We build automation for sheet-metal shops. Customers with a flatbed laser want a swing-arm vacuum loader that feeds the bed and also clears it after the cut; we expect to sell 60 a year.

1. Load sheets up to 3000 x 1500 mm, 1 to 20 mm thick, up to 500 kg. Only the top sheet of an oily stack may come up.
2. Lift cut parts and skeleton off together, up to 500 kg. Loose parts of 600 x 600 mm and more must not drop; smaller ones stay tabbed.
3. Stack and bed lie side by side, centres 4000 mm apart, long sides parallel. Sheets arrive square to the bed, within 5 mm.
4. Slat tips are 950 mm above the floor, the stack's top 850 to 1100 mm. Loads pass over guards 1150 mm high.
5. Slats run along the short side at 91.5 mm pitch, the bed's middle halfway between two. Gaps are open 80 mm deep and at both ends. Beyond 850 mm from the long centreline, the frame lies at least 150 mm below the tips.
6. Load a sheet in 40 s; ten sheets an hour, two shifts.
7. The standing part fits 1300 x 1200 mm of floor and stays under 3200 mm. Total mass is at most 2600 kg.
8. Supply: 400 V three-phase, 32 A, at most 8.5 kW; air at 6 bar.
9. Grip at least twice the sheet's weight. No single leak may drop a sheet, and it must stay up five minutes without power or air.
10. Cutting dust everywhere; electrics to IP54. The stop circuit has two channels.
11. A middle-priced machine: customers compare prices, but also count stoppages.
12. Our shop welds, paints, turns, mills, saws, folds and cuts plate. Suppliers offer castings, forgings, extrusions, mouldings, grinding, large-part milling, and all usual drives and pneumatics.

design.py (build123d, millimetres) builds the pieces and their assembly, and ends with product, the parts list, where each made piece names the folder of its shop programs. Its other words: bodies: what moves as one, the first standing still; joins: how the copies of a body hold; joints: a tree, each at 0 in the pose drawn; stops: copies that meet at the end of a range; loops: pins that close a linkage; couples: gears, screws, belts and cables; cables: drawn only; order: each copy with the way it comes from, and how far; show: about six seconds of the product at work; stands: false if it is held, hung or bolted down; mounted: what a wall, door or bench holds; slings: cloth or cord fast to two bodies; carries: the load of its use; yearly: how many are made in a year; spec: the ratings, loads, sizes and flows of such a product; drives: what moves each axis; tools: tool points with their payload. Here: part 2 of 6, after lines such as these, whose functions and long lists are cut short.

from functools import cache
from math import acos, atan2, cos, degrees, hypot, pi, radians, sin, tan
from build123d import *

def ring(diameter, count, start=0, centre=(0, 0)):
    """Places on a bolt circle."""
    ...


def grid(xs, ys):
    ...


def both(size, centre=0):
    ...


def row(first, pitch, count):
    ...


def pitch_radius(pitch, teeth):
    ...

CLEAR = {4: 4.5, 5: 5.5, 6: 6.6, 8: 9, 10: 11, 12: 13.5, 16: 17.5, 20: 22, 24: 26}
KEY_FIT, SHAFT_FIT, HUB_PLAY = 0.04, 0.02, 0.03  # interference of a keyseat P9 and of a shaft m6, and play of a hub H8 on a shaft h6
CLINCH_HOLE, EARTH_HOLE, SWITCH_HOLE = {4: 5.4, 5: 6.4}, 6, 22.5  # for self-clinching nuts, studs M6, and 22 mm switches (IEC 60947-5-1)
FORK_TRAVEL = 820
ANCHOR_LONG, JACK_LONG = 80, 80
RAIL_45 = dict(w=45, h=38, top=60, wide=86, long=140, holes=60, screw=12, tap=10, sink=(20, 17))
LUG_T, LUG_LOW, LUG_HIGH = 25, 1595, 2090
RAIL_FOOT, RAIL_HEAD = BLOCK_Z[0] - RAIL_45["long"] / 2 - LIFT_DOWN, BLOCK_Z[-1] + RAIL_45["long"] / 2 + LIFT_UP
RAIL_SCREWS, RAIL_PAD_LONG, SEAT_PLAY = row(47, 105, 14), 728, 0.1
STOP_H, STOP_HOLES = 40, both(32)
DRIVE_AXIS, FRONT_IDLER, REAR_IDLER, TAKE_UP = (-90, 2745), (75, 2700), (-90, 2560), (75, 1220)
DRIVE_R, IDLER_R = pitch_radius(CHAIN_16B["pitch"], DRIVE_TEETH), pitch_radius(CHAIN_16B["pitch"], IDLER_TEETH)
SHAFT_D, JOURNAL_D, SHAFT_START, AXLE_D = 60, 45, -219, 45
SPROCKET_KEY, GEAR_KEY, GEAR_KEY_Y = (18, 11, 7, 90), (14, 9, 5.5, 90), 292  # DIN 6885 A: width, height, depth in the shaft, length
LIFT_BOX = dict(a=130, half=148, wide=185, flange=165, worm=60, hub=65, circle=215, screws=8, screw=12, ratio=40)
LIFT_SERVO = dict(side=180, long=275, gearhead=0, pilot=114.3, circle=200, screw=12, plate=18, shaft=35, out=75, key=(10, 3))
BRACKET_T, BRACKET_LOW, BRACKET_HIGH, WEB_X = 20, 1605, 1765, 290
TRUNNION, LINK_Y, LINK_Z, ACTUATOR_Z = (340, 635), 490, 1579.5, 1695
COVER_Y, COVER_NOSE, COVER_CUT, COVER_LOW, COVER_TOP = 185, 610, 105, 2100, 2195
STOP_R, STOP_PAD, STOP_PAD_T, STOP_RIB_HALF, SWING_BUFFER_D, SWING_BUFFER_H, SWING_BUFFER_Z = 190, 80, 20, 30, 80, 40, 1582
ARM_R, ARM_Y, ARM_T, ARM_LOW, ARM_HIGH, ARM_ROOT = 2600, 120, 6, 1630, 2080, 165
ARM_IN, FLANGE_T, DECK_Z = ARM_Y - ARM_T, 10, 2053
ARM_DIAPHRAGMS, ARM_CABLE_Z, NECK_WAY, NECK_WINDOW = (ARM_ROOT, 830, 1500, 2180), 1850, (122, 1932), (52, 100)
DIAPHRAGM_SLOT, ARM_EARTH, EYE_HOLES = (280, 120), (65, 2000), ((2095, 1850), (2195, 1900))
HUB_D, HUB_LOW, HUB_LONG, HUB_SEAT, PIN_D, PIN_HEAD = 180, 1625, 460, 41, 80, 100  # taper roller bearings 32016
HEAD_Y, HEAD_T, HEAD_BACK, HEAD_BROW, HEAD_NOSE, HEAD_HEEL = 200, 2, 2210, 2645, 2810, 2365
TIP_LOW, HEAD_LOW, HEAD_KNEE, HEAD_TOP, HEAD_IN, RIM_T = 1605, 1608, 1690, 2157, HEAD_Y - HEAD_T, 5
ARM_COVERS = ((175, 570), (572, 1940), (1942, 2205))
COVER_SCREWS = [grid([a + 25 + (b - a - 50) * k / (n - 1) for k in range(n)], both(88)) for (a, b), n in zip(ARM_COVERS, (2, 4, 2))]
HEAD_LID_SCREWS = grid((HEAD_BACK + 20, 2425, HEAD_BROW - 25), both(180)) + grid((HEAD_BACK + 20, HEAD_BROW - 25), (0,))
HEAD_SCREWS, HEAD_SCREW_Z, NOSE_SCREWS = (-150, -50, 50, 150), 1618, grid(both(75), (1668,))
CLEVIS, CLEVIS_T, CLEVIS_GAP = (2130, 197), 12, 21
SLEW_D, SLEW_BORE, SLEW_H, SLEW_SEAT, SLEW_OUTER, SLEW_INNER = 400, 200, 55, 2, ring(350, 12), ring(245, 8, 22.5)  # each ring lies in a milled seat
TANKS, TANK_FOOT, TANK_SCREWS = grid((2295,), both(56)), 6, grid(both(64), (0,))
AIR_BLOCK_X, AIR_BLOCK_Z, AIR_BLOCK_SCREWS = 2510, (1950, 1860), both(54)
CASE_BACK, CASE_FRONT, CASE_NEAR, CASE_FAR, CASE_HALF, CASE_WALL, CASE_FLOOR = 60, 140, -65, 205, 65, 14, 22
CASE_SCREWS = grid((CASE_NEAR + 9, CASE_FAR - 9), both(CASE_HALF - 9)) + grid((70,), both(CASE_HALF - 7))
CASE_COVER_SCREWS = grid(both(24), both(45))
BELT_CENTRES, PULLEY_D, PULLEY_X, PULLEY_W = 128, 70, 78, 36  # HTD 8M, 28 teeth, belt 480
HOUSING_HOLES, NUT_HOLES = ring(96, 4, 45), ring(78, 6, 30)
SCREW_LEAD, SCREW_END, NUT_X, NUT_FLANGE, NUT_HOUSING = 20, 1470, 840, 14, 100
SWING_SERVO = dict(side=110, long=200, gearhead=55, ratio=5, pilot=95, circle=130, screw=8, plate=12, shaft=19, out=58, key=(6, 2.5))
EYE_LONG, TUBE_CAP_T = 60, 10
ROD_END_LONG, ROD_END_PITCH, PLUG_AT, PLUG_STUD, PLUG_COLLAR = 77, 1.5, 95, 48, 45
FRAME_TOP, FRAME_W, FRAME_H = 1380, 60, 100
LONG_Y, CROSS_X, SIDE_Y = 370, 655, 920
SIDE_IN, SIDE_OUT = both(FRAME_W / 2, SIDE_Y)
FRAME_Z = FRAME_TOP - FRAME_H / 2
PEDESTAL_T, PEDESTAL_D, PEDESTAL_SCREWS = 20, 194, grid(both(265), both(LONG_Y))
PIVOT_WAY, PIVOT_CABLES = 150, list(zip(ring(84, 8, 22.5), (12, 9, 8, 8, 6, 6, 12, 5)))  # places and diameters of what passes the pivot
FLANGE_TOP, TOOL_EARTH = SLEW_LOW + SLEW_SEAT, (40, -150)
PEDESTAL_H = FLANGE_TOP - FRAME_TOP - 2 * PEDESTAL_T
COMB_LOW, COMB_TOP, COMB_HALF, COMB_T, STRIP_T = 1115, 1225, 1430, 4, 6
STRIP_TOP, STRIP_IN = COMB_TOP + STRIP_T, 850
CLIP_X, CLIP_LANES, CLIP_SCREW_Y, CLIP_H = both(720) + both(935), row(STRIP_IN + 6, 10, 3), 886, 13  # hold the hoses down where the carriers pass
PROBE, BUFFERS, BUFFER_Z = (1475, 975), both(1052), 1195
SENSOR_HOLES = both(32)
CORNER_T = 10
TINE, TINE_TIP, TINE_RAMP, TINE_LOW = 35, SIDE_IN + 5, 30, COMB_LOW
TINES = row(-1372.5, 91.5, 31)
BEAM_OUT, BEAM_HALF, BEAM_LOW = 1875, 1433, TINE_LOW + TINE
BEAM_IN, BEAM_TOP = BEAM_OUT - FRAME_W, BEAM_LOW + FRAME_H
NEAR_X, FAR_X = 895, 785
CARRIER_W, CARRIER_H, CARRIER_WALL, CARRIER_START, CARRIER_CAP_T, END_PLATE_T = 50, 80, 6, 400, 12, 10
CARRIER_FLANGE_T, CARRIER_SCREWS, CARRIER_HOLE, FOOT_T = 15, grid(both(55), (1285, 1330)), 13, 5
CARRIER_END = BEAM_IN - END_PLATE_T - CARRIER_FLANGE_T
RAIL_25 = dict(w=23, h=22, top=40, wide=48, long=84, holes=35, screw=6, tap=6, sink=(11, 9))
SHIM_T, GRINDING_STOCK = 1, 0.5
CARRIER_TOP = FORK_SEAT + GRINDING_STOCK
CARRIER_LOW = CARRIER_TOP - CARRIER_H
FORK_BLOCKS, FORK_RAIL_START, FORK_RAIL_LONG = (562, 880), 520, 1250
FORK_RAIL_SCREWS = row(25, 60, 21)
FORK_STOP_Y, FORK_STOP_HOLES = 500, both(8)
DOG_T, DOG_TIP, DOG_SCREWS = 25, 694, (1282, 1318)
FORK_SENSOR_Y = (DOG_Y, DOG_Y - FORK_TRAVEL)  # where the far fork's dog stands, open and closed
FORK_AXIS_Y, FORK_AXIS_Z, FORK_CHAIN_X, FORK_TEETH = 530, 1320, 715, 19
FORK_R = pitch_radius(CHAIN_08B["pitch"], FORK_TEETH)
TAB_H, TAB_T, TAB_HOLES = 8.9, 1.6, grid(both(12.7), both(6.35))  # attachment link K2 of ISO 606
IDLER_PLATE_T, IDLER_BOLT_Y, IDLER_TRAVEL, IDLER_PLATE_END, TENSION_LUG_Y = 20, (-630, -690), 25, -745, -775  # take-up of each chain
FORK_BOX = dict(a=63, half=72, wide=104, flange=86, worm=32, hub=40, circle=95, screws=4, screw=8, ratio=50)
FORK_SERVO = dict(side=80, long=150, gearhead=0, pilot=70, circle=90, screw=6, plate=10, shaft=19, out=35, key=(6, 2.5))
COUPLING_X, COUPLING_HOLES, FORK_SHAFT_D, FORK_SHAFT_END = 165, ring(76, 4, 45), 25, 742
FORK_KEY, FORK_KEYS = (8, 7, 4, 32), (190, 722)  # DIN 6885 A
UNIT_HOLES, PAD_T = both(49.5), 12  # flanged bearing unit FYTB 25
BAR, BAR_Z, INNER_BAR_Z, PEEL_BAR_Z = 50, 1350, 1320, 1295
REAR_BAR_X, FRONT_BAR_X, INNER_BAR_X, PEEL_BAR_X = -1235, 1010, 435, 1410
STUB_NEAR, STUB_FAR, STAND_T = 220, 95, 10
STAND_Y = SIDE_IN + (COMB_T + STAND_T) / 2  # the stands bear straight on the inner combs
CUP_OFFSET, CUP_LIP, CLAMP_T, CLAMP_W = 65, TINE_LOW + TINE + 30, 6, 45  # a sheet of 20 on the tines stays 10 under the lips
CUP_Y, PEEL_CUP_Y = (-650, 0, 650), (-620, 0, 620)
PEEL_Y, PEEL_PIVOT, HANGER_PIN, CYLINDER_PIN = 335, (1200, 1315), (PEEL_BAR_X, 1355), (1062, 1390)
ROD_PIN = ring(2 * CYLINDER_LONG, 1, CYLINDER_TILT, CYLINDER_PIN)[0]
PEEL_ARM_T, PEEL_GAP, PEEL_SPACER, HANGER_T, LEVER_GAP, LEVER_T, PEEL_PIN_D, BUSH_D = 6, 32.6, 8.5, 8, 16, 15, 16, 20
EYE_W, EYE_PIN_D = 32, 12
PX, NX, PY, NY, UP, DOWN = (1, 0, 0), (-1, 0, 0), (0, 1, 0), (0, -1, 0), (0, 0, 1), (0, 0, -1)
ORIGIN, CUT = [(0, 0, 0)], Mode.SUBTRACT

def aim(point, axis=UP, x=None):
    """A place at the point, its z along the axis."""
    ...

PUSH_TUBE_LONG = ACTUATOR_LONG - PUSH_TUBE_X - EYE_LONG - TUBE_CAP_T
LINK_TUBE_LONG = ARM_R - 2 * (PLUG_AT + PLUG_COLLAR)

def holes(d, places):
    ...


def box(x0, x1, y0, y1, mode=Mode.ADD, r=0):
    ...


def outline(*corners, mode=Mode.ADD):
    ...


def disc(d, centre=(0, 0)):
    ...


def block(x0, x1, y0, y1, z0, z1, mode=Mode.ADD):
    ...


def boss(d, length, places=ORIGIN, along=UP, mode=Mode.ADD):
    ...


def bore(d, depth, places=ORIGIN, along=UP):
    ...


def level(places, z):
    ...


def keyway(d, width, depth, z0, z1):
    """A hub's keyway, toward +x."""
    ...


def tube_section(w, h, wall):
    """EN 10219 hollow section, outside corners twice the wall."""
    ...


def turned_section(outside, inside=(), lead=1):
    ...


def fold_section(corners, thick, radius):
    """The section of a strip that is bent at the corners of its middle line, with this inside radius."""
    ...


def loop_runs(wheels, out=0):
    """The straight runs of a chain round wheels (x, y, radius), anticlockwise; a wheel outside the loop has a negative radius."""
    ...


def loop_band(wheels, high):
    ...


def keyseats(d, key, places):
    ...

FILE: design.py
@cache
def make_arm_side():
    with BuildPart() as part:
        with BuildSketch():
            outline((ARM_ROOT, ARM_LOW), (HEAD_NOSE - 20, ARM_LOW), (HEAD_NOSE - 20, HEAD_KNEE), (HEAD_BROW, ARM_HIGH), (ARM_ROOT, ARM_HIGH))
            holes(4, grid([AIR_BLOCK_X + x for x in AIR_BLOCK_SCREWS], AIR_BLOCK_Z))
            holes(8, EYE_HOLES)
        extrude(amount=ARM_T)
    return part.part


def arm_flange(end):
    box(0, end, -ARM_IN, ARM_IN)
    Circle(ARM_IN)
    holes(HUB_D + 0.4, [(0, 0)])


@cache
def make_arm_floor():
    with BuildPart() as part:
        with BuildSketch():
            arm_flange(ARM_R - 200)
            holes(8, [(x + a, y + b) for x, y in TANKS for a, b in TANK_SCREWS])
        extrude(amount=FLANGE_T)
    return part.part


@cache
def make_stop_pad():
    """Carries a swing buffer under the arm"""
    with BuildPart() as part:
        with BuildSketch():
            box(*both(STOP_PAD / 2, STOP_R), SWING_BUFFER_Z - STOP_PAD / 2, ARM_LOW)
            holes(12, [(STOP_R, SWING_BUFFER_Z)])
        extrude(amount=STOP_PAD_T)
    return part.part


@cache
def make_stop_rib():
    """Stands between the two pads, under the arm's first diaphragm"""
    with BuildPart() as part:
        with BuildSketch():
            box(*both(STOP_RIB_HALF), SWING_BUFFER_Z - STOP_PAD / 2, ARM_LOW)
        extrude(amount=STOP_PAD_T)
    return part.part


@cache
def make_arm_deck():
    with BuildPart() as part:
        with BuildSketch():
            arm_flange(HEAD_BACK)
            with Locations((390, 0), (1150, 0), (1720, 0), (2060, 0)):  # hand holes
                SlotOverall(190, 100, mode=CUT)
            holes(5, [place for cover in COVER_SCREWS for place in cover])
        extrude(amount=FLANGE_T)
    return part.part


def arm_neck(window, taps=()):
    with BuildPart() as part:
        with BuildSketch():
            box(-15, ARM_ROOT, ARM_LOW + FLANGE_T, DECK_Z)
            box(*window, CUT, 8)
            if taps:
                holes(6, taps)
        extrude(amount=FLANGE_T)
    return part.part


@cache
def make_arm_neck():
    return arm_neck((45, 100, 1690, 1775))


@cache
def make_cable_neck():
    """The cables enter the arm by its window"""
    return arm_neck((*both(NECK_WINDOW[0] / 2, NECK_WAY[0]), *both(NECK_WINDOW[1] / 2, NECK_WAY[1])), [ARM_EARTH])


@cache
def make_arm_diaphragm():
    with BuildPart() as part:
        with BuildSketch():
            box(-ARM_IN, ARM_IN, ARM_LOW + FLANGE_T, DECK_Z)
            with Locations((0, ARM_CABLE_Z)):
                SlotOverall(*DIAPHRAGM_SLOT, rotation=90, mode=CUT)
        extrude(amount=ARM_T)
    return part.part


TIP_WAY, TIP_CLAMP_HOLES = 180, grid(both(175), both(165))  # hold it while its seat is milled


@cache
def make_tip_plate():
    """The slewing ring's seat is milled on the welded arm"""
    with BuildPart() as part:
        with BuildSketch():
            box(-215, HEAD_NOSE - HEAD_T - ARM_R, 0.5 - HEAD_IN, HEAD_IN - 0.5, r=4)
            holes(TIP_WAY, [(0, 0)])
            holes(CLEAR[16], SLEW_OUTER)
            holes(CLEAR[6], TIP_CLAMP_HOLES)
        extrude(amount=ARM_LOW - TIP_LOW)
        bore(SLEW_D + SEAT_PLAY, SLEW_SEAT)
        bore(6, 16, [(HEAD_NOSE - HEAD_T - ARM_R, y, HEAD_SCREW_Z - TIP_LOW) for y in HEAD_SCREWS], NX)
    return part.part


@cache
def make_nose_plate():
    """Takes the upper screws of the head"""
    with BuildPart() as part:
        with BuildSketch():
            box(-ARM_Y, ARM_Y, ARM_LOW, HEAD_KNEE - 6)
            holes(8, NOSE_SCREWS)
        extrude(amount=FLANGE_T)
    return part.part


@cache
def make_clevis_lug():
    x, y = CLEVIS
    with BuildPart() as part:
        with BuildSketch():
            _, nose, heel = loop_runs([(x - 10, ARM_Y, 0), (x + 120, ARM_Y + 20, 0), (x, y, 30)])
            outline((x - 10, ARM_Y), (x + 120, ARM_Y), *[(p.X, p.Y) for p in (*nose, heel[0])])
            disc(60, CLEVIS)
            holes(20, [CLEVIS])
        extrude(amount=CLEVIS_T)
    return part.part


def arm_cover(k):
    with BuildPart() as part:
        with BuildSketch():
            box(*ARM_COVERS[k], -102, 102, r=4)
            holes(CLEAR[5], COVER_SCREWS[k])
        extrude(amount=2)
    return part.part


@cache
def make_root_cover():
    return arm_cover(0)


@cache
def make_middle_cover():
    return arm_cover(1)


@cache
def make_tip_cover():
    return arm_cover(2)


HEAD_FOLD = [(HEAD_NOSE - 1, HEAD_LOW), (HEAD_NOSE - 1, HEAD_KNEE), (HEAD_BROW - 1, HEAD_TOP - 0.5)]
CHEEK_LONG, CHEEK_LEAN = hypot(HEAD_HEEL - HEAD_BACK, ARM_HIGH - HEAD_LOW), atan2(HEAD_HEEL - HEAD_BACK, ARM_HIGH - HEAD_LOW)


@cache
def make_head_side():
    with BuildPart() as part:
        with BuildSketch():
            outline((HEAD_HEEL, HEAD_LOW), (HEAD_NOSE, HEAD_LOW), (HEAD_NOSE, HEAD_KNEE), (HEAD_BROW, HEAD_TOP), (HEAD_BACK, HEAD_TOP), (HEAD_BACK, ARM_HIGH))
        extrude(amount=HEAD_T)
    return part.part


@cache
def make_head_front():
    with BuildPart() as part:
        extrude(fold_section(HEAD_FOLD, HEAD_T, HEAD_T), amount=2 * HEAD_IN, dir=UP)
        bore(CLEAR[6], HEAD_T, [(HEAD_NOSE, HEAD_SCREW_Z, HEAD_IN + y) for y in HEAD_SCREWS], NX)
        bore(CLEAR[8], HEAD_T, [(HEAD_NOSE, z, HEAD_IN + y) for y, z in NOSE_SCREWS], NX)
    return part.part


@cache
def make_head_back():
    with BuildPart() as part:
        with BuildSketch():
            box(-HEAD_IN, HEAD_IN, ARM_HIGH, HEAD_TOP)
        extrude(amount=HEAD_T)
    return part.part


@cache
def make_head_cheek():
    with BuildPart() as part:
        with BuildSketch():
            box(0, HEAD_IN - ARM_Y - 1, 0, CHEEK_LONG - 1)
        extrude(amount=HEAD_T)
    return part.part


@cache
def make_head_rim():
    with BuildPart() as part:
        with BuildSketch():
            box(HEAD_BACK + HEAD_T, HEAD_BROW - 3, -HEAD_IN, HEAD_IN)
            box(HEAD_BACK + 35, HEAD_BROW - 40, -165, 165, CUT, 15)
            holes(5, HEAD_LID_SCREWS)
        extrude(amount=RIM_T)
    return part.part


@cache
def make_head_lid():
    with BuildPart() as part:
        with BuildSketch():
            box(HEAD_BACK, HEAD_BROW, -HEAD_Y, HEAD_Y, r=2)
            holes(CLEAR[5], HEAD_LID_SCREWS)
        extrude(amount=HEAD_T)
    return part.part


# Swing actuator and link rod

CASE_DEEP = CASE_FRONT - CASE_BACK
SWING_MOTOR_HOLES = ring(SWING_SERVO["circle"], 4, 45, (BELT_CENTRES, 0))
CASE_POCKET = (CASE_NEAR + CASE_WALL, CASE_FAR - CASE_WALL, CASE_WALL - CASE_HALF, CASE_HALF - CASE_WALL)
CASE_POCKET_R, CASE_SPIGOT, CASE_PORT, CASE_SEAT = 24, 72, 52, 4.5
MOTOR_SEAT = SWING_SERVO["pilot"] + 1  # the motor shifts in it to tension the belt
HOUSING_LIFT = 0.7  # the housing stops so far short of its seat, and clamps the bearings' outer rings


@cache
def make_belt_case():
    """Houses the belt between motor and ball screw."""
    with BuildPart() as part:
        with BuildSketch():
            box(CASE_NEAR, CASE_FAR, -CASE_HALF, CASE_HALF)
        extrude(amount=CASE_DEEP)
        with BuildSketch():
            box(*CASE_POCKET, r=CASE_POCKET_R)
        extrude(amount=CASE_DEEP - CASE_FLOOR, mode=CUT)
        bore(CASE_PORT, CASE_FLOOR, [(0, 0, CASE_DEEP)], DOWN)
        bore(CASE_SPIGOT, CASE_SEAT, [(0, 0, CASE_DEEP)], DOWN)
        bore(MOTOR_SEAT, CASE_SEAT, [(BELT_CENTRES, 0, CASE_DEEP)], DOWN)
        bore(CASE_PORT, CASE_FLOOR, [(BELT_CENTRES, 0, CASE_DEEP)], DOWN)
        bore(8, 17, level(SWING_MOTOR_HOLES + HOUSING_HOLES, CASE_DEEP), DOWN)
        bore(6, 18, level(CASE_SCREWS, 0))
        bore(24, CASE_WALL + 4, [(CASE_FAR, 0, CASE_DEEP / 2)], NX)  # shows the belt
        bore(5, 12, [(CASE_FAR, y, CASE_DEEP / 2 + z) for z, y in CASE_COVER_SCREWS], NX)
    return part.part


@cache
def make_case_cover():
    with BuildPart() as part:
        with BuildSketch():
            RectangleRounded(64, 106, 6)
            holes(CLEAR[5], CASE_COVER_SCREWS)
        extrude(amount=5)
    return part.part


@cache
def make_case_back():
    with BuildPart() as part:
        with BuildSketch():
            box(CASE_NEAR, CASE_FAR, -CASE_HALF, CASE_HALF, r=3)
            holes(CLEAR[6], CASE_SCREWS)
        extrude(amount=12)
    return part.part


@cache
def make_trunnion_ear():
    with BuildPart() as part:
        with BuildSketch():
            outline((0, -28), (CASE_BACK - 12, -42), (CASE_BACK - 12, 42), (0, 28))
            Circle(28)
            holes(25, [(0, 0)])
        extrude(amount=20)
    return part.part


TRUNNION_BUSH = dict(outside=[(25.04, 20), (50, 24.7)], inside=[(20.05, 24.7)], lead=0.5)
TRUNNION_PIN = dict(outside=[(16, 21), (13, 26), (19.95, 206), (13, 211), (16, 232)])  # M16
CLEVIS_PIN = dict(outside=[(16, 21), (13, 26), (19.95, 71), (32, 79)])  # M16
BEARING_HOUSING = dict(outside=[(CASE_SPIGOT - 0.04, 4), (116, 18), (78, 42)], inside=[(62, 32 - HOUSING_LIFT), (52, 42)])  # seat of two bearings 7206
NUT_HOUSING_STEPS = dict(outside=[(95, NUT_HOUSING)], inside=[(63.1, 82), (60, NUT_HOUSING)])  # seat of a ball nut 4020
SCREW_GUIDE = dict(outside=[(59.3, 25)], inside=[(CLEAR[10], 25)])
LINK_PLUG = dict(outside=[(20, PLUG_STUD - 6), (17.5, PLUG_STUD), (44, PLUG_STUD + 30), (50, PLUG_STUD + PLUG_COLLAR), (41.8, PLUG_STUD + PLUG_COLLAR + 25)])  # M20 x 1.5
LINK_SPACER_H = BRACKET_LOW - LINK_Z - 12.5
LINK_SPACER = dict(outside=[(28, LINK_SPACER_H)], inside=[(20.5, LINK_SPACER_H)], lead=0.5)


def turned_piece(sizes):
    with BuildPart() as part:
        with BuildSketch(Plane.XZ):
            turned_section(**sizes)
        revolve(axis=Axis.Z)
    return part.part


@cache
def make_trunnion_bush():
    return turned_piece(TRUNNION_BUSH)


@cache
def make_trunnion_pin():
    return turned_piece(TRUNNION_PIN)


@cache
def make_clevis_pin():
    return turned_piece(CLEVIS_PIN)


@cache
def make_screw_guide():
    """Steadies the screw's free end in the push tube"""
    return turned_piece(SCREW_GUIDE)


@cache
def make_link_plug():
    return turned_piece(LINK_PLUG)


@cache
def make_left_link_plug():
    """Its thread is left-handed, so that turning the link sets the tool's heading."""
    return turned_piece(LINK_PLUG)


@cache
def make_link_spacer():
    return turned_piece(LINK_SPACER)


@cache
def make_bearing_housing():
    """Takes the thrust bearings of the ball screw"""
    with BuildPart() as part:
        with BuildSketch(Plane.XZ):
            turned_section(**BEARING_HOUSING)
        revolve(axis=Axis.Z)
        bore(CLEAR[8], 14, level(HOUSING_HOLES, 4))
    return part.part


@cache
def make_nut_housing():
    """Takes the ball nut."""
    with BuildPart() as part:
        with BuildSketch(Plane.XZ):
            turned_section(**NUT_HOUSING_STEPS)
        revolve(axis=Axis.Z)
        bore(8, 20, level(NUT_HOLES, 0))
    return part.part


@cache
def make_push_tube():
    with BuildPart() as part:
        with BuildSketch():
            Circle(35)
            Circle(30, mode=CUT)
        extrude(amount=PUSH_TUBE_LONG)
    return part.part


@cache
def make_tube_cap():
    with BuildPart() as part:
        with BuildSketch():
            Circle(38)
            holes(5, [(0, 21)])  # vent
        extrude(amount=TUBE_CAP_T)
    return part.part


@cache
def make_tube_eye():
    with BuildPart() as part:
        with BuildSketch():
            box(-EYE_LONG, 0, -27, 27)
            Circle(27)
            holes(23, [(0, 0)])  # seat of a wrapped bush 20 x 23
        extrude(amount=20)
    return part.part


@cache
def make_link_tube():
    with BuildPart() as part:
        with BuildSketch():
            Circle(25)
            Circle(21, mode=CUT)
        extrude(amount=LINK_TUBE_LONG)
        bore(4, 5, [(0, 25, 150)], NY)  # vent
    return part.part


# Pedestal and frame

@cache
def make_pedestal_plate():
    with BuildPart() as part:
        with BuildSketch():
            RectangleRounded(660, 2 * LONG_Y + FRAME_W, 15)
            holes(PIVOT_WAY, [(0, 0)])
            holes(CLEAR[16], PEDESTAL_SCREWS)
            with Locations(*grid(both(295), (0,))):
                SlotOverall(450, 22, rotation=90, mode=CUT)
        extrude(amount=PEDESTAL_T)
        bore(6, 16, level([TOOL_EARTH], 0))
    return part.part


@cache
def make_pedestal_tube():
    with BuildPart() as part:
        with BuildSketch():
            Circle(PEDESTAL_D / 2)
            Circle(PEDESTAL_D / 2 - 10, mode=CUT)
        extrude(amount=PEDESTAL_H)
    return part.part


@cache
def make_pedestal_gusset():
    with BuildPart() as part:
        with BuildSketch():
            outline((PEDESTAL_D / 2, 0), (272, 0), (272, 8), (200, PEDESTAL_H), (PEDESTAL_D / 2, PEDESTAL_H))
            holes(64, [(178, 62)])
        extrude(amount=10)
    return part.part


FLANGE_SEAT, FLANGE_CLAMP_HOLES = (SLEW_BORE - SEAT_PLAY, 304), ring(370, 4, 22.5)  # hold it while its seat is milled


@cache
def make_pedestal_flange():
    """Its ear takes the link rod. Seat and pilot of the slewing ring are milled on the welded pedestal"""
    with BuildPart() as part:
        with BuildSketch():
            Circle(210)
            outline((-150, 140), (150, 140), (42, LINK_Y + 12), (-42, LINK_Y + 12))
            disc(88, (0, LINK_Y))
            holes(PIVOT_WAY, [(0, 0)])
            holes(16, SLEW_INNER)
            holes(CLEAR[6], FLANGE_CLAMP_HOLES)
            holes(20, [(0, LINK_Y)])  # M20
        extrude(amount=PEDESTAL_T)
        with BuildSketch(Plane.XY.offset(PEDESTAL_T)):
            disc(FLANGE_SEAT[1])
            holes(FLANGE_SEAT[0], [(0, 0)])
        extrude(amount=-SLEW_SEAT, mode=CUT)
    return part.part


LONG_HALF = CROSS_X - FRAME_W / 2
HOSE_HOLES = both(340)


@cache
def make_long_tube():
    with BuildPart() as part:
        with BuildSketch():
            tube_section(FRAME_W, FRAME_H, 4)
        extrude(amount=2 * LONG_HALF)
        bore(25, FRAME_H, [(0, FRAME_H / 2, LONG_HALF + x) for x, y in PEDESTAL_SCREWS if y > 0], NY)
        bore(25, FRAME_W, [(-FRAME_W / 2, 15, LONG_HALF + x) for x in HOSE_HOLES], PX)
        bore(4, 4, [(FRAME_W / 2, 0, LONG_HALF + x) for x in AIR_BLOCK_SCREWS], NX)
    return part.part


@cache
def make_frame_sleeve():
    """Keeps the pedestal's screws from crushing the tube"""
    with BuildPart() as part:
        with BuildSketch():
            Circle(12.5)
            Circle(9, mode=CUT)
        extrude(amount=FRAME_H)
    return part.part


@cache
def make_cross_tube():
    high = FORK_AXIS_Z - FRAME_Z
    with BuildPart() as part:
        with BuildSketch():
            tube_section(FRAME_W, FRAME_H, 4)
        extrude(amount=2 * SIDE_IN)
        bore(30, FRAME_W, [(-FRAME_W / 2, high, SIDE_IN - FORK_AXIS_Y)], PX)
        bore(25, FRAME_W, [(-FRAME_W / 2, high, SIDE_IN - y) for y in IDLER_BOLT_Y], PX)
        bore(4, 4, [(0, -FRAME_H / 2, SIDE_IN - y - step) for y, step in grid(FORK_SENSOR_Y, SENSOR_HOLES)], PY)
    return part.part


@cache
def make_idler_sleeve():
    """Keeps a screw of the idler plate from crushing the tube"""
    with BuildPart() as part:
        with BuildSketch():
            Circle(12.5)
            Circle(6.5, mode=CUT)
        extrude(amount=FRAME_W)
    return part.part


@cache
def make_idler_plate():
    """Carries a fork chain's idler. A screw draws it along its slots, by two links and more"""
    with BuildPart() as part:
        with BuildSketch():
            box(IDLER_PLATE_END, 35 - FORK_AXIS_Y, *both(25), r=5)
            holes(12, [(-FORK_AXIS_Y, 0)])
            with Locations(*[(y + IDLER_TRAVEL / 2, 0) for y in IDLER_BOLT_Y]):
                SlotCenterToCenter(IDLER_TRAVEL, 14.5, mode=CUT)
        extrude(amount=IDLER_PLATE_T)
        bore(8, 44, [(IDLER_PLATE_END, 0, IDLER_PLATE_T / 2)], PX)
    return part.part


@cache
def make_tension_lug():
    with BuildPart() as part:
        with BuildSketch():
            box(-IDLER_PLATE_T / 2, 16, *both(25))
            holes(CLEAR[8], [(0, 0)])
        extrude(amount=END_PLATE_T)
    return part.part


@cache
def make_bearing_pad():
    with BuildPart() as part:
        with BuildSketch():
            RectangleRounded(136, 64, 5)
            holes(30, [(0, 0)])
            holes(10, grid(UNIT_HOLES, (0,)))
        extrude(amount=PAD_T)
    return part.part


SIDE_HALF, SIDE_MITRE = 720, 30


@cache
def make_side_tube():
    lean = FRAME_W / 2 * tan(radians(SIDE_MITRE))
    with BuildPart() as part:
        with BuildSketch():
            tube_section(FRAME_W, FRAME_W, 3)
        extrude(amount=SIDE_HALF + lean, both=True)
        with BuildSketch(Plane.YZ):
            for s in (-1, 1):
                outline((-FRAME_W / 2, s * (SIDE_HALF - lean)), (FRAME_W / 2, s * (SIDE_HALF + lean)), (-FRAME_W / 2, s * (SIDE_HALF + lean)))
        extrude(amount=FRAME_W, both=True, mode=CUT)
    return part.part


@cache
def make_middle_tube():
    with BuildPart() as part:
        with BuildSketch():
            tube_section(FRAME_W, FRAME_H, 4)
        extrude(amount=SIDE_IN - LONG_Y - FRAME_W / 2)
        bore(6, 4, [(0, -FRAME_H / 2, 80)], PY)  # vent
    return part.part


@cache
def make_post():
    with BuildPart() as part:
        with BuildSketch():
            tube_section(FRAME_W, FRAME_W, 3)
        extrude(amount=FRAME_TOP - FRAME_W - STRIP_TOP)
        bore(20, FRAME_W, [(-FRAME_W / 2, 0, 35)], PX)
    return part.part


def fork_block_screws(x):
    step = RAIL_25["holes"] / 2
    return [(x + a, y + b) for y in FORK_BLOCKS for a, b in grid(both(step), both(step))]


def corner_plate(rail_x, slots):
    with BuildPart() as part:
        with BuildSketch():
            outline((LONG_HALF, 490), (rail_x + 42, 490), (rail_x + 42, SIDE_OUT), (480, SIDE_OUT), (480, SIDE_IN), (LONG_HALF - 20, SIDE_IN - 10), (LONG_HALF, SIDE_IN - 30))
            holes(CLEAR[6], fork_block_screws(rail_x))
            with Locations(*grid((755,), slots)):
                SlotOverall(100, 18, mode=CUT)
        extrude(amount=CORNER_T)
    return part.part


@cache
def make_near_corner_plate():
    return corner_plate(NEAR_X, row(585, 100, 4))


@cache
def make_far_corner_plate():
    return corner_plate(FAR_X, (690, 765))


@cache
def make_block_shim():
    """Lies on a fork block, and is ground to suit the welded frame"""
    with BuildPart() as part:
        with BuildSketch():
            RectangleRounded(RAIL_25["wide"], 60, 2)
            holes(CLEAR[6], grid(both(RAIL_25["holes"] / 2), both(RAIL_25["holes"] / 2)))
        extrude(amount=SHIM_T)
    return part.part


@cache
def make_stripper_comb():
    """The tines run through its notches, and it holds the load back as they open."""
    with BuildPart() as part:
        with BuildSketch():
            box(-COMB_HALF, COMB_HALF, COMB_LOW, COMB_TOP)
            with Locations(*grid(TINES, (COMB_LOW,))):
                Rectangle(TINE + 8, 2 * TINE + 10, mode=CUT)
            holes(CLEAR[8], grid(BUFFERS, (BUFFER_Z,)))
        extrude(amount=COMB_T)
    return part.part


@cache
def make_stripper_strip():
    with BuildPart() as part:
        with BuildSketch():
            box(-1499, 1499, STRIP_IN, SIDE_OUT + 6)
            for s in (-1, 1):
                box(s * 1450, s * 1499, SIDE_OUT, 1000)
            holes(CLEAR[16], [(x, PROBE[1]) for x in both(PROBE[0])])
            holes(5, grid(CLIP_X, (CLIP_SCREW_Y,)))
        extrude(amount=STRIP_T)
    return part.part


@cache
def make_stripper_end():
    with BuildPart() as part:
        with BuildSketch():
            Rectangle(FRAME_W, COMB_TOP - COMB_LOW)
        extrude(amount=COMB_T)
    return part.part


@cache
def make_bar_stand():
    with BuildPart() as part:
        with BuildSketch():
            outline((-62, STRIP_TOP), (62, STRIP_TOP), (62, STRIP_TOP + 20), (36, BAR_Z - 35), (36, BAR_Z + 36), (-36, BAR_Z + 36), (-36, BAR_Z - 35), (-62, STRIP_TOP + 20))
            box(*both(BAR / 2 + 0.2), *both(BAR / 2 + 0.2, BAR_Z), CUT, 4)
        extrude(amount=STAND_T)
    return part.part


def cup_bar(length, hose_holes=(), stems=()):
    with BuildPart() as part:
        with BuildSketch():
            tube_section(BAR, BAR, 3)
        extrude(amount=length)
        if hose_holes:
            bore(20, 3, [(-BAR / 2, 0, length / 2 + y) for y in hose_holes], PX)
        if stems:
            bore(25, BAR, [(0, BAR / 2, length / 2 + y) for y in stems], NY)
            bore(20, 3, [(0, BAR / 2, length / 2 + y) for y in both(180) + both(500)], NY)
    return part.part


OUTER_BAR_HALF, INNER_BAR_HALF, PEEL_BAR_HALF = STAND_Y + 5, LONG_Y - FRAME_W / 2, 730


@cache
def make_cup_bar():
    return cup_bar(2 * OUTER_BAR_HALF, (-730, -240, 110, 240, 730))


@cache
def make_inner_bar():
    return cup_bar(2 * INNER_BAR_HALF, (100,))


@cache
def make_long_stub():
    return cup_bar(STUB_NEAR)


@cache
def make_short_stub():
    return cup_bar(STUB_FAR)


@cache
def make_peel_bar():
    return cup_bar(2 * PEEL_BAR_HALF, stems=PEEL_CUP_Y)


@cache
def make_bar_cap():
    with BuildPart() as part:
        with BuildSketch():
            RectangleRounded(BAR, BAR, 6)
        extrude(amount=2)
    return part.part


CLAMP_AT = BAR / 2 + CLAMP_T / 2
CLAMP_FOLD = [(-CLAMP_AT - 0.5, -18), (-CLAMP_AT - 0.5, CLAMP_AT), (CLAMP_AT, CLAMP_AT), (CLAMP_AT, -CLAMP_AT), (CUP_OFFSET + 26, -CLAMP_AT)]


@cache
def make_cup_clamp():
    """Hooks over its bar, slides along it, and is locked by a lever."""
    with BuildPart() as part:
        extrude(fold_section(CLAMP_FOLD, CLAMP_T, CLAMP_T), amount=CLAMP_W, dir=UP)
        bore(25, CLAMP_T, [(CUP_OFFSET, -BAR / 2, CLAMP_W / 2)], NY)
        bore(6, CLAMP_T, [(-BAR / 2 - 0.5, 0, CLAMP_W / 2)], NX)
    return part.part


@cache
def make_peel_arm():
    (x, z), back = PEEL_PIVOT, FRONT_BAR_X - 40
    with BuildPart() as part:
        with BuildSketch():
            outline((back, 1308), (x, z - 22), (x, z + 22), (1110, 1345), (1080, 1352), (1080, 1400), (1070, 1410), (back, 1410))
            disc(44, PEEL_PIVOT)
            box(*both(BAR / 2 + 0.2, FRONT_BAR_X), *both(BAR / 2 + 0.2, BAR_Z), CUT, 4)
            holes(PEEL_PIN_D, [PEEL_PIVOT])
            holes(EYE_PIN_D, [CYLINDER_PIN])
        extrude(amount=PEEL_ARM_T)
    return part.part


@cache
def make_peel_lever():
    (x, z), (hx, hz), (rx, rz) = PEEL_PIVOT, HANGER_PIN, ROD_PIN
    with BuildPart() as part:
        with BuildSketch():
            outline((x, z - 22), (1310, 1300), (1335, 1333), (1365, 1342), (hx, hz - 20), (hx + 20, hz), (rx + 20, rz), (rx - 20, rz), (1380, 1395), (1330, 1380), (x, z + 22))
            disc(44, PEEL_PIVOT)
            for pin in (HANGER_PIN, ROD_PIN):
                disc(40, pin)
            holes(BUSH_D, [PEEL_PIVOT, HANGER_PIN, ROD_PIN])
        extrude(amount=LEVER_T)
    return part.part


@cache
def make_peel_hanger():
    """The peel bar swings by these under its levers, so that its cups follow the sheet's edge as it curls."""
    with BuildPart() as part:
        with BuildSketch() as sketch:
            box(-32, 32, PEEL_BAR_Z + BAR / 2 - HANGER_PIN[1], 30)
            fillet(sketch.vertices().group_by(Axis.Y)[-1], 12)
            holes(PEEL_PIN_D, [(0, 0)])
        extrude(amount=HANGER_T)
    return part.part


PEEL_BUSH = dict(outside=[(BUSH_D + 0.05, LEVER_T)], inside=[(PEEL_PIN_D + 0.06, LEVER_T)], lead=0.5)


@cache
def make_peel_bush():
    return turned_piece(PEEL_BUSH)


# Forks and their drive

@cache
def make_fork_beam():
    with BuildPart() as part:
        with BuildSketch():
            tube_section(FRAME_W, FRAME_H, 3)
        extrude(amount=2 * BEAM_HALF)
        bore(5, 3, [(0, -FRAME_H / 2, BEAM_HALF + 45)], PY)  # vent
    return part.part


@cache
def make_beam_cap():
    with BuildPart() as part:
        with BuildSketch():
            RectangleRounded(FRAME_W, FRAME_H, 6)
        extrude(amount=2)
    return part.part


TINE_LONG, RAMP_LONG = BEAM_OUT - TINE_TIP, TINE / tan(radians(TINE_RAMP))


@cache
def make_tine():
    """Both ends stay open. The tip is a ramp, and stands behind the inner comb when the fork is open"""
    with BuildPart() as part:
        with BuildSketch():
            tube_section(TINE, TINE, 2)
        extrude(amount=TINE_LONG)
        with BuildSketch(Plane.YZ):
            outline((-TINE / 2, TINE_LONG), (TINE / 2, TINE_LONG - RAMP_LONG), (TINE / 2, TINE_LONG))
        extrude(amount=TINE, both=True, mode=CUT)
    return part.part


@cache
def make_carrier():
    """Its top is ground flat for the rail"""
    with BuildPart() as part:
        with BuildSketch():
            tube_section(CARRIER_W, CARRIER_H, CARRIER_WALL)
        extrude(amount=CARRIER_END - CARRIER_START)
        block(*both(CARRIER_W / 2), CARRIER_H / 2 - GRINDING_STOCK, CARRIER_H / 2, 0, CARRIER_END - CARRIER_START, CUT)
        bore(6, CARRIER_WALL, [(0, CARRIER_H / 2, FORK_RAIL_START - CARRIER_START + y) for y in FORK_RAIL_SCREWS], NY)
        bore(6, CARRIER_WALL, [(x, CARRIER_H / 2, FORK_STOP_Y - CARRIER_START) for x in FORK_STOP_HOLES], NY)
    return part.part


@cache
def make_carrier_cap():
    with BuildPart() as part:
        with BuildSketch():
            box(*both(CARRIER_W / 2), CARRIER_LOW, CARRIER_TOP, r=2 * CARRIER_WALL)
            holes(8, grid((0,), DOG_SCREWS))
        extrude(amount=CARRIER_CAP_T)
    return part.part


@cache
def make_carrier_flange():
    with BuildPart() as part:
        with BuildSketch():
            box(-72, 72, CARRIER_LOW - 6, CARRIER_TOP + 8, r=5)
            holes(10, CARRIER_SCREWS)
        extrude(amount=CARRIER_FLANGE_T)
    return part.part


@cache
def make_carrier_plate():
    """The carrier lines itself up in its blocks before the screws in these wide holes are tightened."""
    with BuildPart() as part:
        with BuildSketch():
            box(-90, 90, BEAM_LOW + 20, CARRIER_TOP + 15, r=5)
            holes(CARRIER_HOLE, CARRIER_SCREWS)
        extrude(amount=END_PLATE_T)
    return part.part


@cache
def make_carrier_foot():
    with BuildPart() as part:
        with BuildSketch():
            box(-90, 90, BEAM_IN, BEAM_OUT - 4)
        extrude(amount=FOOT_T)
    return part.part


@cache
def make_carrier_gusset():
    with BuildPart() as part:
        with BuildSketch():
            outline((0, 0), (54, 0), (54, 8), (8, 92), (0, 92))
        extrude(amount=END_PLATE_T)
    return part.part


NEAR_TAB, FAR_TAB = both(FORK_R + TAB_H, FORK_AXIS_Z)[::-1]


def tab_taps(z, way):
    bore(4, 13, [(FORK_CHAIN_X + a, z, DOG_T / 2 + b) for a, b in TAB_HOLES], way)


@cache
def make_near_dog():
    """Reaches over the far fork's rail to the attachment link in the chain's upper run"""
    with BuildPart() as part:
        with BuildSketch():
            outline((NEAR_X + 25, CARRIER_LOW), (NEAR_X + 25, 1395), (DOG_TIP, 1395), (DOG_TIP, NEAR_TAB), (NEAR_X - 45, NEAR_TAB), (NEAR_X - 25, 1345), (NEAR_X - 25, CARRIER_LOW))
            holes(CLEAR[8], grid((NEAR_X,), DOG_SCREWS))
        extrude(amount=DOG_T)
        tab_taps(NEAR_TAB, PY)
    return part.part


@cache
def make_far_dog():
    """Takes the attachment link in the chain's lower run, and its toe works the fork sensors"""
    with BuildPart() as part:
        with BuildSketch():
            outline((DOG_TIP, CARRIER_LOW - 6), (FAR_X + 25, CARRIER_LOW - 6), (FAR_X + 25, CARRIER_TOP), (FAR_X - 25, CARRIER_TOP), (FAR_X - 25, 1295), (740, FAR_TAB), (DOG_TIP, FAR_TAB))
            holes(CLEAR[8], grid((FAR_X,), DOG_SCREWS))
        extrude(amount=DOG_T)
        tab_taps(FAR_TAB, NY)
    return part.part


FORK_BOX_SCREWS = ring(FORK_BOX["circle"], FORK_BOX["screws"], 45, (FORK_AXIS_Y, FORK_AXIS_Z))


@cache
def make_gearbox_bracket():
    root = LONG_Y + FRAME_W / 2
    with BuildPart() as part:
        with BuildSketch():
            outline((root, FRAME_TOP - 90), (470, FORK_AXIS_Z - 58), (585, FORK_AXIS_Z - 58), (585, FRAME_TOP - 8), (root, FRAME_TOP - 8))
            box(*both(17, FORK_AXIS_Y), FORK_AXIS_Z - 17, FRAME_TOP + 20, CUT, 16)
            holes(CLEAR[8], FORK_BOX_SCREWS)
        extrude(amount=8)
    return part.part


FORK_SHAFT = dict(outside=[(FORK_SHAFT_D, FORK_SHAFT_END - COUPLING_X - 2)])  # bought as ground bar h8


@cache
def make_fork_shaft():
    with BuildPart() as part:
        with BuildSketch(Plane.XZ):
            turned_section(**FORK_SHAFT)
        revolve(axis=Axis.Z)
        keyseats(FORK_SHAFT_D, FORK_KEY, [x - COUPLING_X - 2 for x in FORK_KEYS])
    return part.part


# Standard parts

HEAD_D = {4: 7, 5: 8.5, 6: 10, 8: 13, 10: 16, 12: 18, 16: 24, 20: 30}
KEY_AF = {4: 3, 5: 4, 6: 5, 8: 6, 10: 8, 12: 10, 16: 14, 20: 17}
BUTTON = {4: (7.6, 2.2, 2.5), 5: (9.5, 2.75, 3), 6: (10.5, 3.3, 4), 8: (14, 4.4, 5)}
NUT_AF = {6: 10, 8: 13, 10: 16, 12: 18, 16: 24, 20: 30, 22: 27, 24: 36, 25: 32}


def hexagon(af, z0, z1, mode=Mode.ADD):
    extrude(Face(Wire.make_polygon(level(ring(af / cos(pi / 6), 6), z0))), amount=z1 - z0, dir=UP, mode=mode)


@cache
def make_cap_screw(d, length):
    """ISO 4762"""
    with BuildPart() as part:
        boss(HEAD_D[d], d)
        boss(d, length, along=DOWN)
        hexagon(KEY_AF[d], 0.45 * d, d, CUT)
    return part.part


@cache
def make_button_screw(d, length):
    """ISO 7380"""
    head, high, key = BUTTON[d]
    with BuildPart() as part:
        with BuildSketch(Plane.XZ):
            outline((0, -length), (d / 2, -length), (d / 2, 0), (head / 2, 0), (head / 2, 0.15 * high), (0.42 * head, 0.55 * high), (0.25 * head, high), (0, high))
        revolve(axis=Axis.Z)
        hexagon(key, 0.35 * high, high, CUT)
    return part.part


@cache
def make_hex_bolt(d, length):
    """ISO 4017"""
    with BuildPart() as part:
        hexagon(NUT_AF[d], 0, 0.625 * d)
        boss(d, length, along=DOWN)
    return part.part


SHOULDER_SCREWS = {12: (18, 9, 6, 10, 16), 16: (24, 11, 8, 12, 18)}  # head, its height, key, thread, its length

@cache
def make_shoulder_screw(d, length):
    """ISO 7379"""
    head, high, key, tail, tail_long = SHOULDER_SCREWS[d]
    with BuildPart() as part:
        boss(head, high)
        boss(d - 0.04, length, along=DOWN)
        boss(tail, length + tail_long, along=DOWN)
        hexagon(key, 0.45 * high, high, CUT)
    return part.part


@cache
def make_dowel(d, length):
    """ISO 2338"""
    return turned_piece(dict(outside=[(d, length)], lead=d / 10))


@cache
def make_nut(d, high, collar=0):
    """ISO 4032 and 4035; with a collar, ISO 7040"""
    with BuildPart() as part:
        hexagon(NUT_AF[d], 0, high)
        if collar:
            boss(0.88 * NUT_AF[d], collar, [(0, 0, high)])
        bore(d, high + collar)
    return part.part


@cache
def make_sleeve(inside, outside, length):
    """A washer, spacer, bush or seal."""
    with BuildPart() as part:
        boss(outside, length)
        bore(inside, length)
    return part.part


@cache
def make_set_screw(d, length):
    """ISO 4026"""
    with BuildPart() as part:
        boss(d, length, along=DOWN)
        hexagon(d / 2, -0.4 * length, 0, CUT)
    return part.part


@cache
def make_clinch_nut(d):
    with BuildPart() as part:
        boss({4: 7.9, 5: 8.7}[d], 2)
        boss(CLINCH_HOLE[d], 0.9, along=DOWN)
        bore(d, 3, [(0, 0, -0.9)])
    return part.part


EARTH_STUD = 16


@cache
def make_earth_stud():
    with BuildPart() as part:
        boss(EARTH_HOLE, EARTH_STUD)
    return part.part


@cache
def make_anchor():
    """What stands above the floor of a bonded anchor M24."""
    with BuildPart() as part:
        boss(24, ANCHOR_LONG, along=DOWN)
    return part.part


@cache
def make_lock_nut(d, outside, high):
    """DIN 981"""
    with BuildPart() as part:
        with BuildSketch():
            Circle(outside / 2)
            holes(d, [(0, 0)])
            with PolarLocations(outside / 2, 4):
                Rectangle(outside / 14, outside / 11, mode=CUT)
        extrude(amount=high)
    return part.part


@cache
def make_standoff():
    high = COVER_TOP - LUG_HIGH - LUG_T
    with BuildPart() as part:
        hexagon(13, 0, high)
        boss(8, 14, along=DOWN)
        bore(8, 16, [(0, 0, high)], DOWN)
    return part.part


@cache
def make_key(key):
    """DIN 6885 A"""
    width, high, _, length = key
    with BuildPart() as part:
        with BuildSketch():
            SlotOverall(length, width)
        extrude(amount=high)
    return part.part


def race(d, outside, wide, inner):
    """The section of one ring of a rolling bearing; the balls are drawn as a ridge on the inner one."""
    part_at, ridge, play = (d + outside) / 4, (outside - d) / 8, 0 if inner else 0.04
    track = [(part_at + play, 0), (part_at + play, 0.3 * wide - play), (part_at + ridge + play, 0.4 * wide - play),
             (part_at + ridge + play, 0.6 * wide + play), (part_at + play, 0.7 * wide + play), (part_at + play, wide)]
    r, lead = (d / 2, 1) if inner else (outside / 2, -1)
    outline(*track, (r + lead, wide), (r, wide - 1), (r, 1), (r + lead, 0))


@cache
def make_ball_bearing(d, outside, wide, inner):
    with BuildPart() as part:
        with BuildSketch(Plane.XZ):
            race(d, outside, wide, inner)
        revolve(axis=Axis.Z)
    return part.part


@cache
def make_taper_bearing(cone):
    """32016, 80 x 125 x 29"""
    with BuildPart() as part:
        with BuildSketch(Plane.XZ):
            if cone:
                outline((41, 0), (52, 0), (59, 7), (54, 29), (41, 29), (40, 28), (40, 1))
            else:
                outline((59.02, 7), (62.5, 7), (62.5, 28), (61.5, 29), (54.02, 29))
        revolve(axis=Axis.Z)
    return part.part


@cache
def make_slewing_ring(inner):
    """Sealed four-point bearing, 200 x 400 x 55."""
    with BuildPart() as part:
        with BuildSketch(Plane.XZ):
            if inner:
                outline((100, 0), (148, 0), (148, 17), (158, 27), (148, 37), (148, 50), (100, 50))
            else:
                outline((149, 5), (199, 5), (200, 6), (200, 54), (199, 55), (149, 55), (149, 36.1), (158.1, 27), (149, 17.9))
        revolve(axis=Axis.Z)
        if inner:
            bore(CLEAR[16], 50, level(SLEW_INNER, 0))
            bore(26, 17, level(SLEW_INNER, 50), DOWN)
        else:
            bore(16, 50, level(SLEW_OUTER, 5))
    return part.part


def rail_section(size, play=0, mode=Mode.ADD):
    w, h = size["w"] / 2 + play, size["h"]
    half = [(w, 0), (w, 0.35 * h), (w - 0.15 * h, 0.5 * h), (w, 0.65 * h), (w, h + play)]
    outline(*half, *[(-x, y) for x, y in half[::-1]], mode=mode)


def rail(size, length, screws):
    with BuildPart() as part:
        with BuildSketch():
            rail_section(size)
        extrude(amount=length)
        tops = [(0, size["h"], z) for z in screws]
        bore(CLEAR[size["screw"]], size["h"], tops, NY)
        bore(*size["sink"], tops, NY)
    return part.part


def block_taps(size):
    step = size["holes"] / 2
    return [(x, size["top"], z) for x, z in grid(both(step), both(step))]


def runner_block(size):
    with BuildPart() as part:
        with BuildSketch():
            box(*both(size["wide"] / 2), 0.25 * size["h"], size["top"])
            rail_section(size, 0.03, CUT)
        extrude(amount=size["long"] / 2, both=True)
        bore(size["tap"], 1.5 * size["tap"], block_taps(size), NY)
    return part.part


@cache
def make_lift_rail():
    return rail(RAIL_45, RAIL_HEAD - RAIL_FOOT, RAIL_SCREWS)


@cache
def make_lift_block():
    return runner_block(RAIL_45)


@cache
def make_fork_rail():
    return rail(RAIL_25, FORK_RAIL_LONG, FORK_RAIL_SCREWS)


@cache
def make_fork_block():
    return runner_block(RAIL_25)


@cache
def make_end_stop(wide, high, screw, places):
    with BuildPart() as part:
        block(*both(wide / 2), *both(STOP_H / 2), 0, high)
        bore(CLEAR[screw], high, [(x, 0, 0) for x in places])
        bore(HEAD_D[screw] + 1, high / 3, [(x, 0, high) for x in places], DOWN)
    return part.part


@cache
def make_buffer():
    with BuildPart() as part:
        boss(36, BEAM_IN - FORK_TRAVEL - SIDE_OUT)
        boss(8, 16, along=DOWN)
    return part.part


@cache
def make_swing_buffer():
    with BuildPart() as part:
        boss(SWING_BUFFER_D, SWING_BUFFER_H)
        fillet(part.edges().sort_by(Axis.Z)[-1], 8)
        boss(12, 18, along=DOWN)
    return part.part


# Motors and gearing

def shaft_key(size, z0, z1):
    block(0, size["shaft"] / 2 + size["key"][1], *both(size["key"][0] / 2), z0, z1)


def rotor_steps(size, play):
    """Shaft, magnet drum, brake disc and encoder disc."""
    s, back, nose = size["side"], -size["long"], -size["gearhead"]
    boss(size["shaft"] + 2 * play, 12 - back - 6, [(0, 0, nose + back + 6)])
    for d, z0, z1 in ((0.5, 0.55, 0.14), (0.65, 0.72, 0.68), (0.4, 0.9, 0.88)):
        boss(d * s + 2 * play, (z1 - z0) * back + 2 * play, [(0, 0, nose + z0 * back - play)])


def planet_carrier(size, play):
    """A gearhead's carrier and its shaft, as far as the pilot."""
    boss(size["shaft"] + 2 * play, size["gearhead"], [(0, 0, 13 - size["gearhead"] - play)])
    boss(0.55 * size["side"] + 2 * play, 16 + 2 * play, [(0, 0, 13 - size["gearhead"] - play)])


@cache
def servo_room(side_length):
    size = next(s for s in (LIFT_SERVO, SWING_SERVO, FORK_SERVO) if s["side"] == side_length)
    with BuildPart() as part:
        rotor_steps(size, 0.05)
        if size["gearhead"]:
            planet_carrier(size, 0.05)
    return part.part


def servo_plugs(size):
    return [(size["side"] / 2 + 22, 0, -size["gearhead"] - size["long"] * k) for k in (0.6, 0.88)]


def servo_case(size):
    s, long, nose = size["side"], size["long"], -size["gearhead"]
    with BuildPart() as part:
        with BuildSketch():
            RectangleRounded(s, s, s / 14)
            holes(CLEAR[size["screw"]], ring(size["circle"], 4, 45))
        extrude(amount=-size["plate"])
        with BuildSketch(Plane.XY.offset(nose)):
            RegularPolygon(s / 2 - 1.5, 8, major_radius=False, rotation=22.5)
        extrude(amount=-0.78 * long)
        with BuildSketch(Plane.XY.offset(nose - 0.14 * long)):  # flutes between the cooling ribs
            with PolarLocations(s / 2 - 1.5, 4), GridLocations(0, s / 8, 1, 3):
                Rectangle(s / 18, s / 16)
        extrude(amount=-0.56 * long, mode=CUT)
        boss(0.82 * s, long - nose, along=DOWN)
        boss(size["pilot"] - 0.04, 3)
        boss(0.1 * s + 12, s / 2, servo_plugs(size), NX)
        add(servo_room(s), mode=CUT)
    return part.part


def keyed_shaft(size):
    boss(size["shaft"], size["out"])
    shaft_key(size, size["out"] * 0.45, size["out"] - 3)


def servo_rotor(size):
    with BuildPart() as part:
        rotor_steps(size, 0)
        if not size["gearhead"]:
            keyed_shaft(size)
    return part.part


@cache
def make_lift_servo():
    return servo_case(LIFT_SERVO)


@cache
def make_lift_servo_rotor():
    return servo_rotor(LIFT_SERVO)


@cache
def make_swing_servo():
    return servo_case(SWING_SERVO)


@cache
def make_swing_servo_rotor():
    return servo_rotor(SWING_SERVO)


@cache
def make_swing_servo_output():
    with BuildPart() as part:
        planet_carrier(SWING_SERVO, 0)
        keyed_shaft(SWING_SERVO)
    return part.part


@cache
def make_fork_servo():
    return servo_case(FORK_SERVO)


@cache
def make_fork_servo_rotor():
    return servo_rotor(FORK_SERVO)


def motor_seat(gear):
    return aim((gear["a"], gear["flange"], gear["wide"] / 2), NY)


def motor_taps(gear, servo):
    return [(gear["a"] + x, gear["flange"], gear["wide"] / 2 + z) for x, z in ring(servo["circle"], 4, 45)]


def gearbox_taps(gear, z):
    return level(ring(gear["circle"], gear["screws"], 180 / gear["screws"]), z)


def worm_wheel(gear, play=0, mode=Mode.ADD):
    boss(gear["hub"] + 2 * play, gear["wide"], mode=mode)
    boss(2 * gear["a"] - gear["worm"] - 1 + 2 * play, 0.3 * gear["wide"] + 2 * play, [(0, 0, 0.35 * gear["wide"] - play)], mode=mode)


def worm(gear, play=0, mode=Mode.ADD):
    x, z, half = gear["a"], gear["wide"] / 2, gear["half"]
    boss(gear["worm"] + 2 * play, 0.8 * half + 2 * play, [(x, -0.4 * half - play, z)], PY, mode)
    boss(0.9 * gear["worm"] + 2 * play, gear["flange"] - 5 + 0.8 * half + 2 * play, [(x, -0.8 * half - play, z)], PY, mode)


def gearbox_case(gear, servo):
    """Worm gearbox of the NMRV pattern: the output along z, the motor toward +y."""
    a, half, wide = gear["a"], gear["half"], gear["wide"]
    with BuildPart() as part:
        with BuildSketch(Plane.XY.offset(0.08 * wide)):
            box(-0.93 * half, a, -0.95 * half, 0.95 * half, r=0.1 * a)
        extrude(amount=0.84 * wide)
        boss(0.8 * wide, 1.9 * half, [(a, -0.95 * half, wide / 2)], PY)  # the worm's barrel
        with BuildSketch():
            Circle(0.85 * half)
            for x, y in grid(both(0.82 * half), both(0.82 * half)):
                box(*both(0.15 * half, x), *both(0.15 * half, y), r=0.04 * half)
                holes(0.1 * half, [(x, y)])
        extrude(amount=wide)
        boss(0.8 * servo["side"], half, [(a, 0, wide / 2)], PY)
        block(*both(servo["side"] / 2, a), half, gear["flange"], *both(servo["side"] / 2, wide / 2))
        worm_wheel(gear, 0.05, CUT)
        worm(gear, 0.05, CUT)
        bore(servo["pilot"], 6, [(a, gear["flange"], wide / 2)], NY)
        bore(servo["screw"], gear["flange"] - half, motor_taps(gear, servo), NY)
        for z, way in ((0, UP), (wide, DOWN)):
            bore(gear["screw"], 2 * gear["screw"], gearbox_taps(gear, z), way)
            bore(0.62 * gear["circle"], 3, [(0, 0, z)], way)
    return part.part


def gearbox_worm(gear, servo):
    x, z, top, deep = gear["a"], gear["wide"] / 2, gear["flange"], servo["out"] + 2
    with BuildPart() as part:
        worm(gear)
        bore(servo["shaft"], deep, [(x, top, z)], NY)
        block(x, x + servo["shaft"] / 2 + servo["key"][1] + 0.2, top - deep, top, *both(servo["key"][0] / 2, z), CUT)
    return part.part


@cache
def make_lift_gearbox():
    return gearbox_case(LIFT_BOX, LIFT_SERVO)


@cache
def make_lift_worm():
    return gearbox_worm(LIFT_BOX, LIFT_SERVO)


@cache
def make_lift_worm_wheel():
    with BuildPart() as part:
        worm_wheel(LIFT_BOX)
        bore(JOURNAL_D + HUB_PLAY, LIFT_BOX["wide"])
        keyway(JOURNAL_D, GEAR_KEY[0], 3.8, 0, LIFT_BOX["wide"])
    return part.part


@cache
def make_fork_gearbox():
    return gearbox_case(FORK_BOX, FORK_SERVO)


@cache
def make_fork_worm():
    return gearbox_worm(FORK_BOX, FORK_SERVO)


@cache
def make_fork_worm_wheel():
    """With the keyed output shaft on both sides."""
    middle, half = FORK_BOX["wide"] / 2, COUPLING_X - 2
    with BuildPart() as part:
        worm_wheel(FORK_BOX)
        boss(FORK_SHAFT_D, 2 * half, [(0, 0, middle - half)])
        for z in both(half - 22, middle):
            block(0, FORK_SHAFT_D / 2 + 3, *both(FORK_KEY[0] / 2), *both(16, z))
    return part.part


def toothed(chain, teeth, places, z0, z1):
    """A sprocket's drum, on which the chain's side plates lie, and its rows of teeth."""
    r, thick = pitch_radius(chain["pitch"], teeth), 0.92 * chain["inside"]
    tips = ring(2 * r + 0.8 * chain["roller"], 8 * teeth)
    roots = ring(2 * r - chain["roller"], 8 * teeth)
    flanks = ring(2 * r - 0.3 * chain["roller"], 8 * teeth)
    corners = [line[(8 * k + step) % (8 * teeth)] for k in range(teeth) for line, step in ((roots, -1), (roots, 1), (flanks, 2), (tips, 4), (flanks, 6))]
    boss(2 * r - chain["high"] - 0.06, z1 - z0, [(0, 0, z0)])
    for z in places:
        extrude(Face(Wire.make_polygon(level(corners, z - thick / 2))), amount=thick, dir=UP)


def chain(size, wheels, gap=None):
    """Two bands of side plates, with the rollers of the straight runs between them."""
    band, plate = loop_band(wheels, size["high"]), (size["wide"] - size["inside"]) / 2
    rollers = [a + (b - a).normalized() * size["pitch"] * k for a, b in loop_runs(wheels) for k in range(3, int((b - a).length / size["pitch"]) - 1)]
    with BuildPart() as part:
        extrude(band, amount=plate, dir=UP)
        extrude(band.moved(Location((0, 0, size["wide"] - plate))), amount=plate, dir=UP)
        with BuildSketch(Plane.XY.offset(plate)):
            with Locations(*rollers):
                RegularPolygon(size["roller"] / 2, 6)
        extrude(amount=size["inside"])
        if gap:
            block(*gap, 0, size["wide"], CUT)
    return part.part


LIFT_WHEELS = [(*TAKE_UP, IDLER_R), (*FRONT_IDLER, IDLER_R), (*DRIVE_AXIS, DRIVE_R), (*REAR_IDLER, -IDLER_R)]
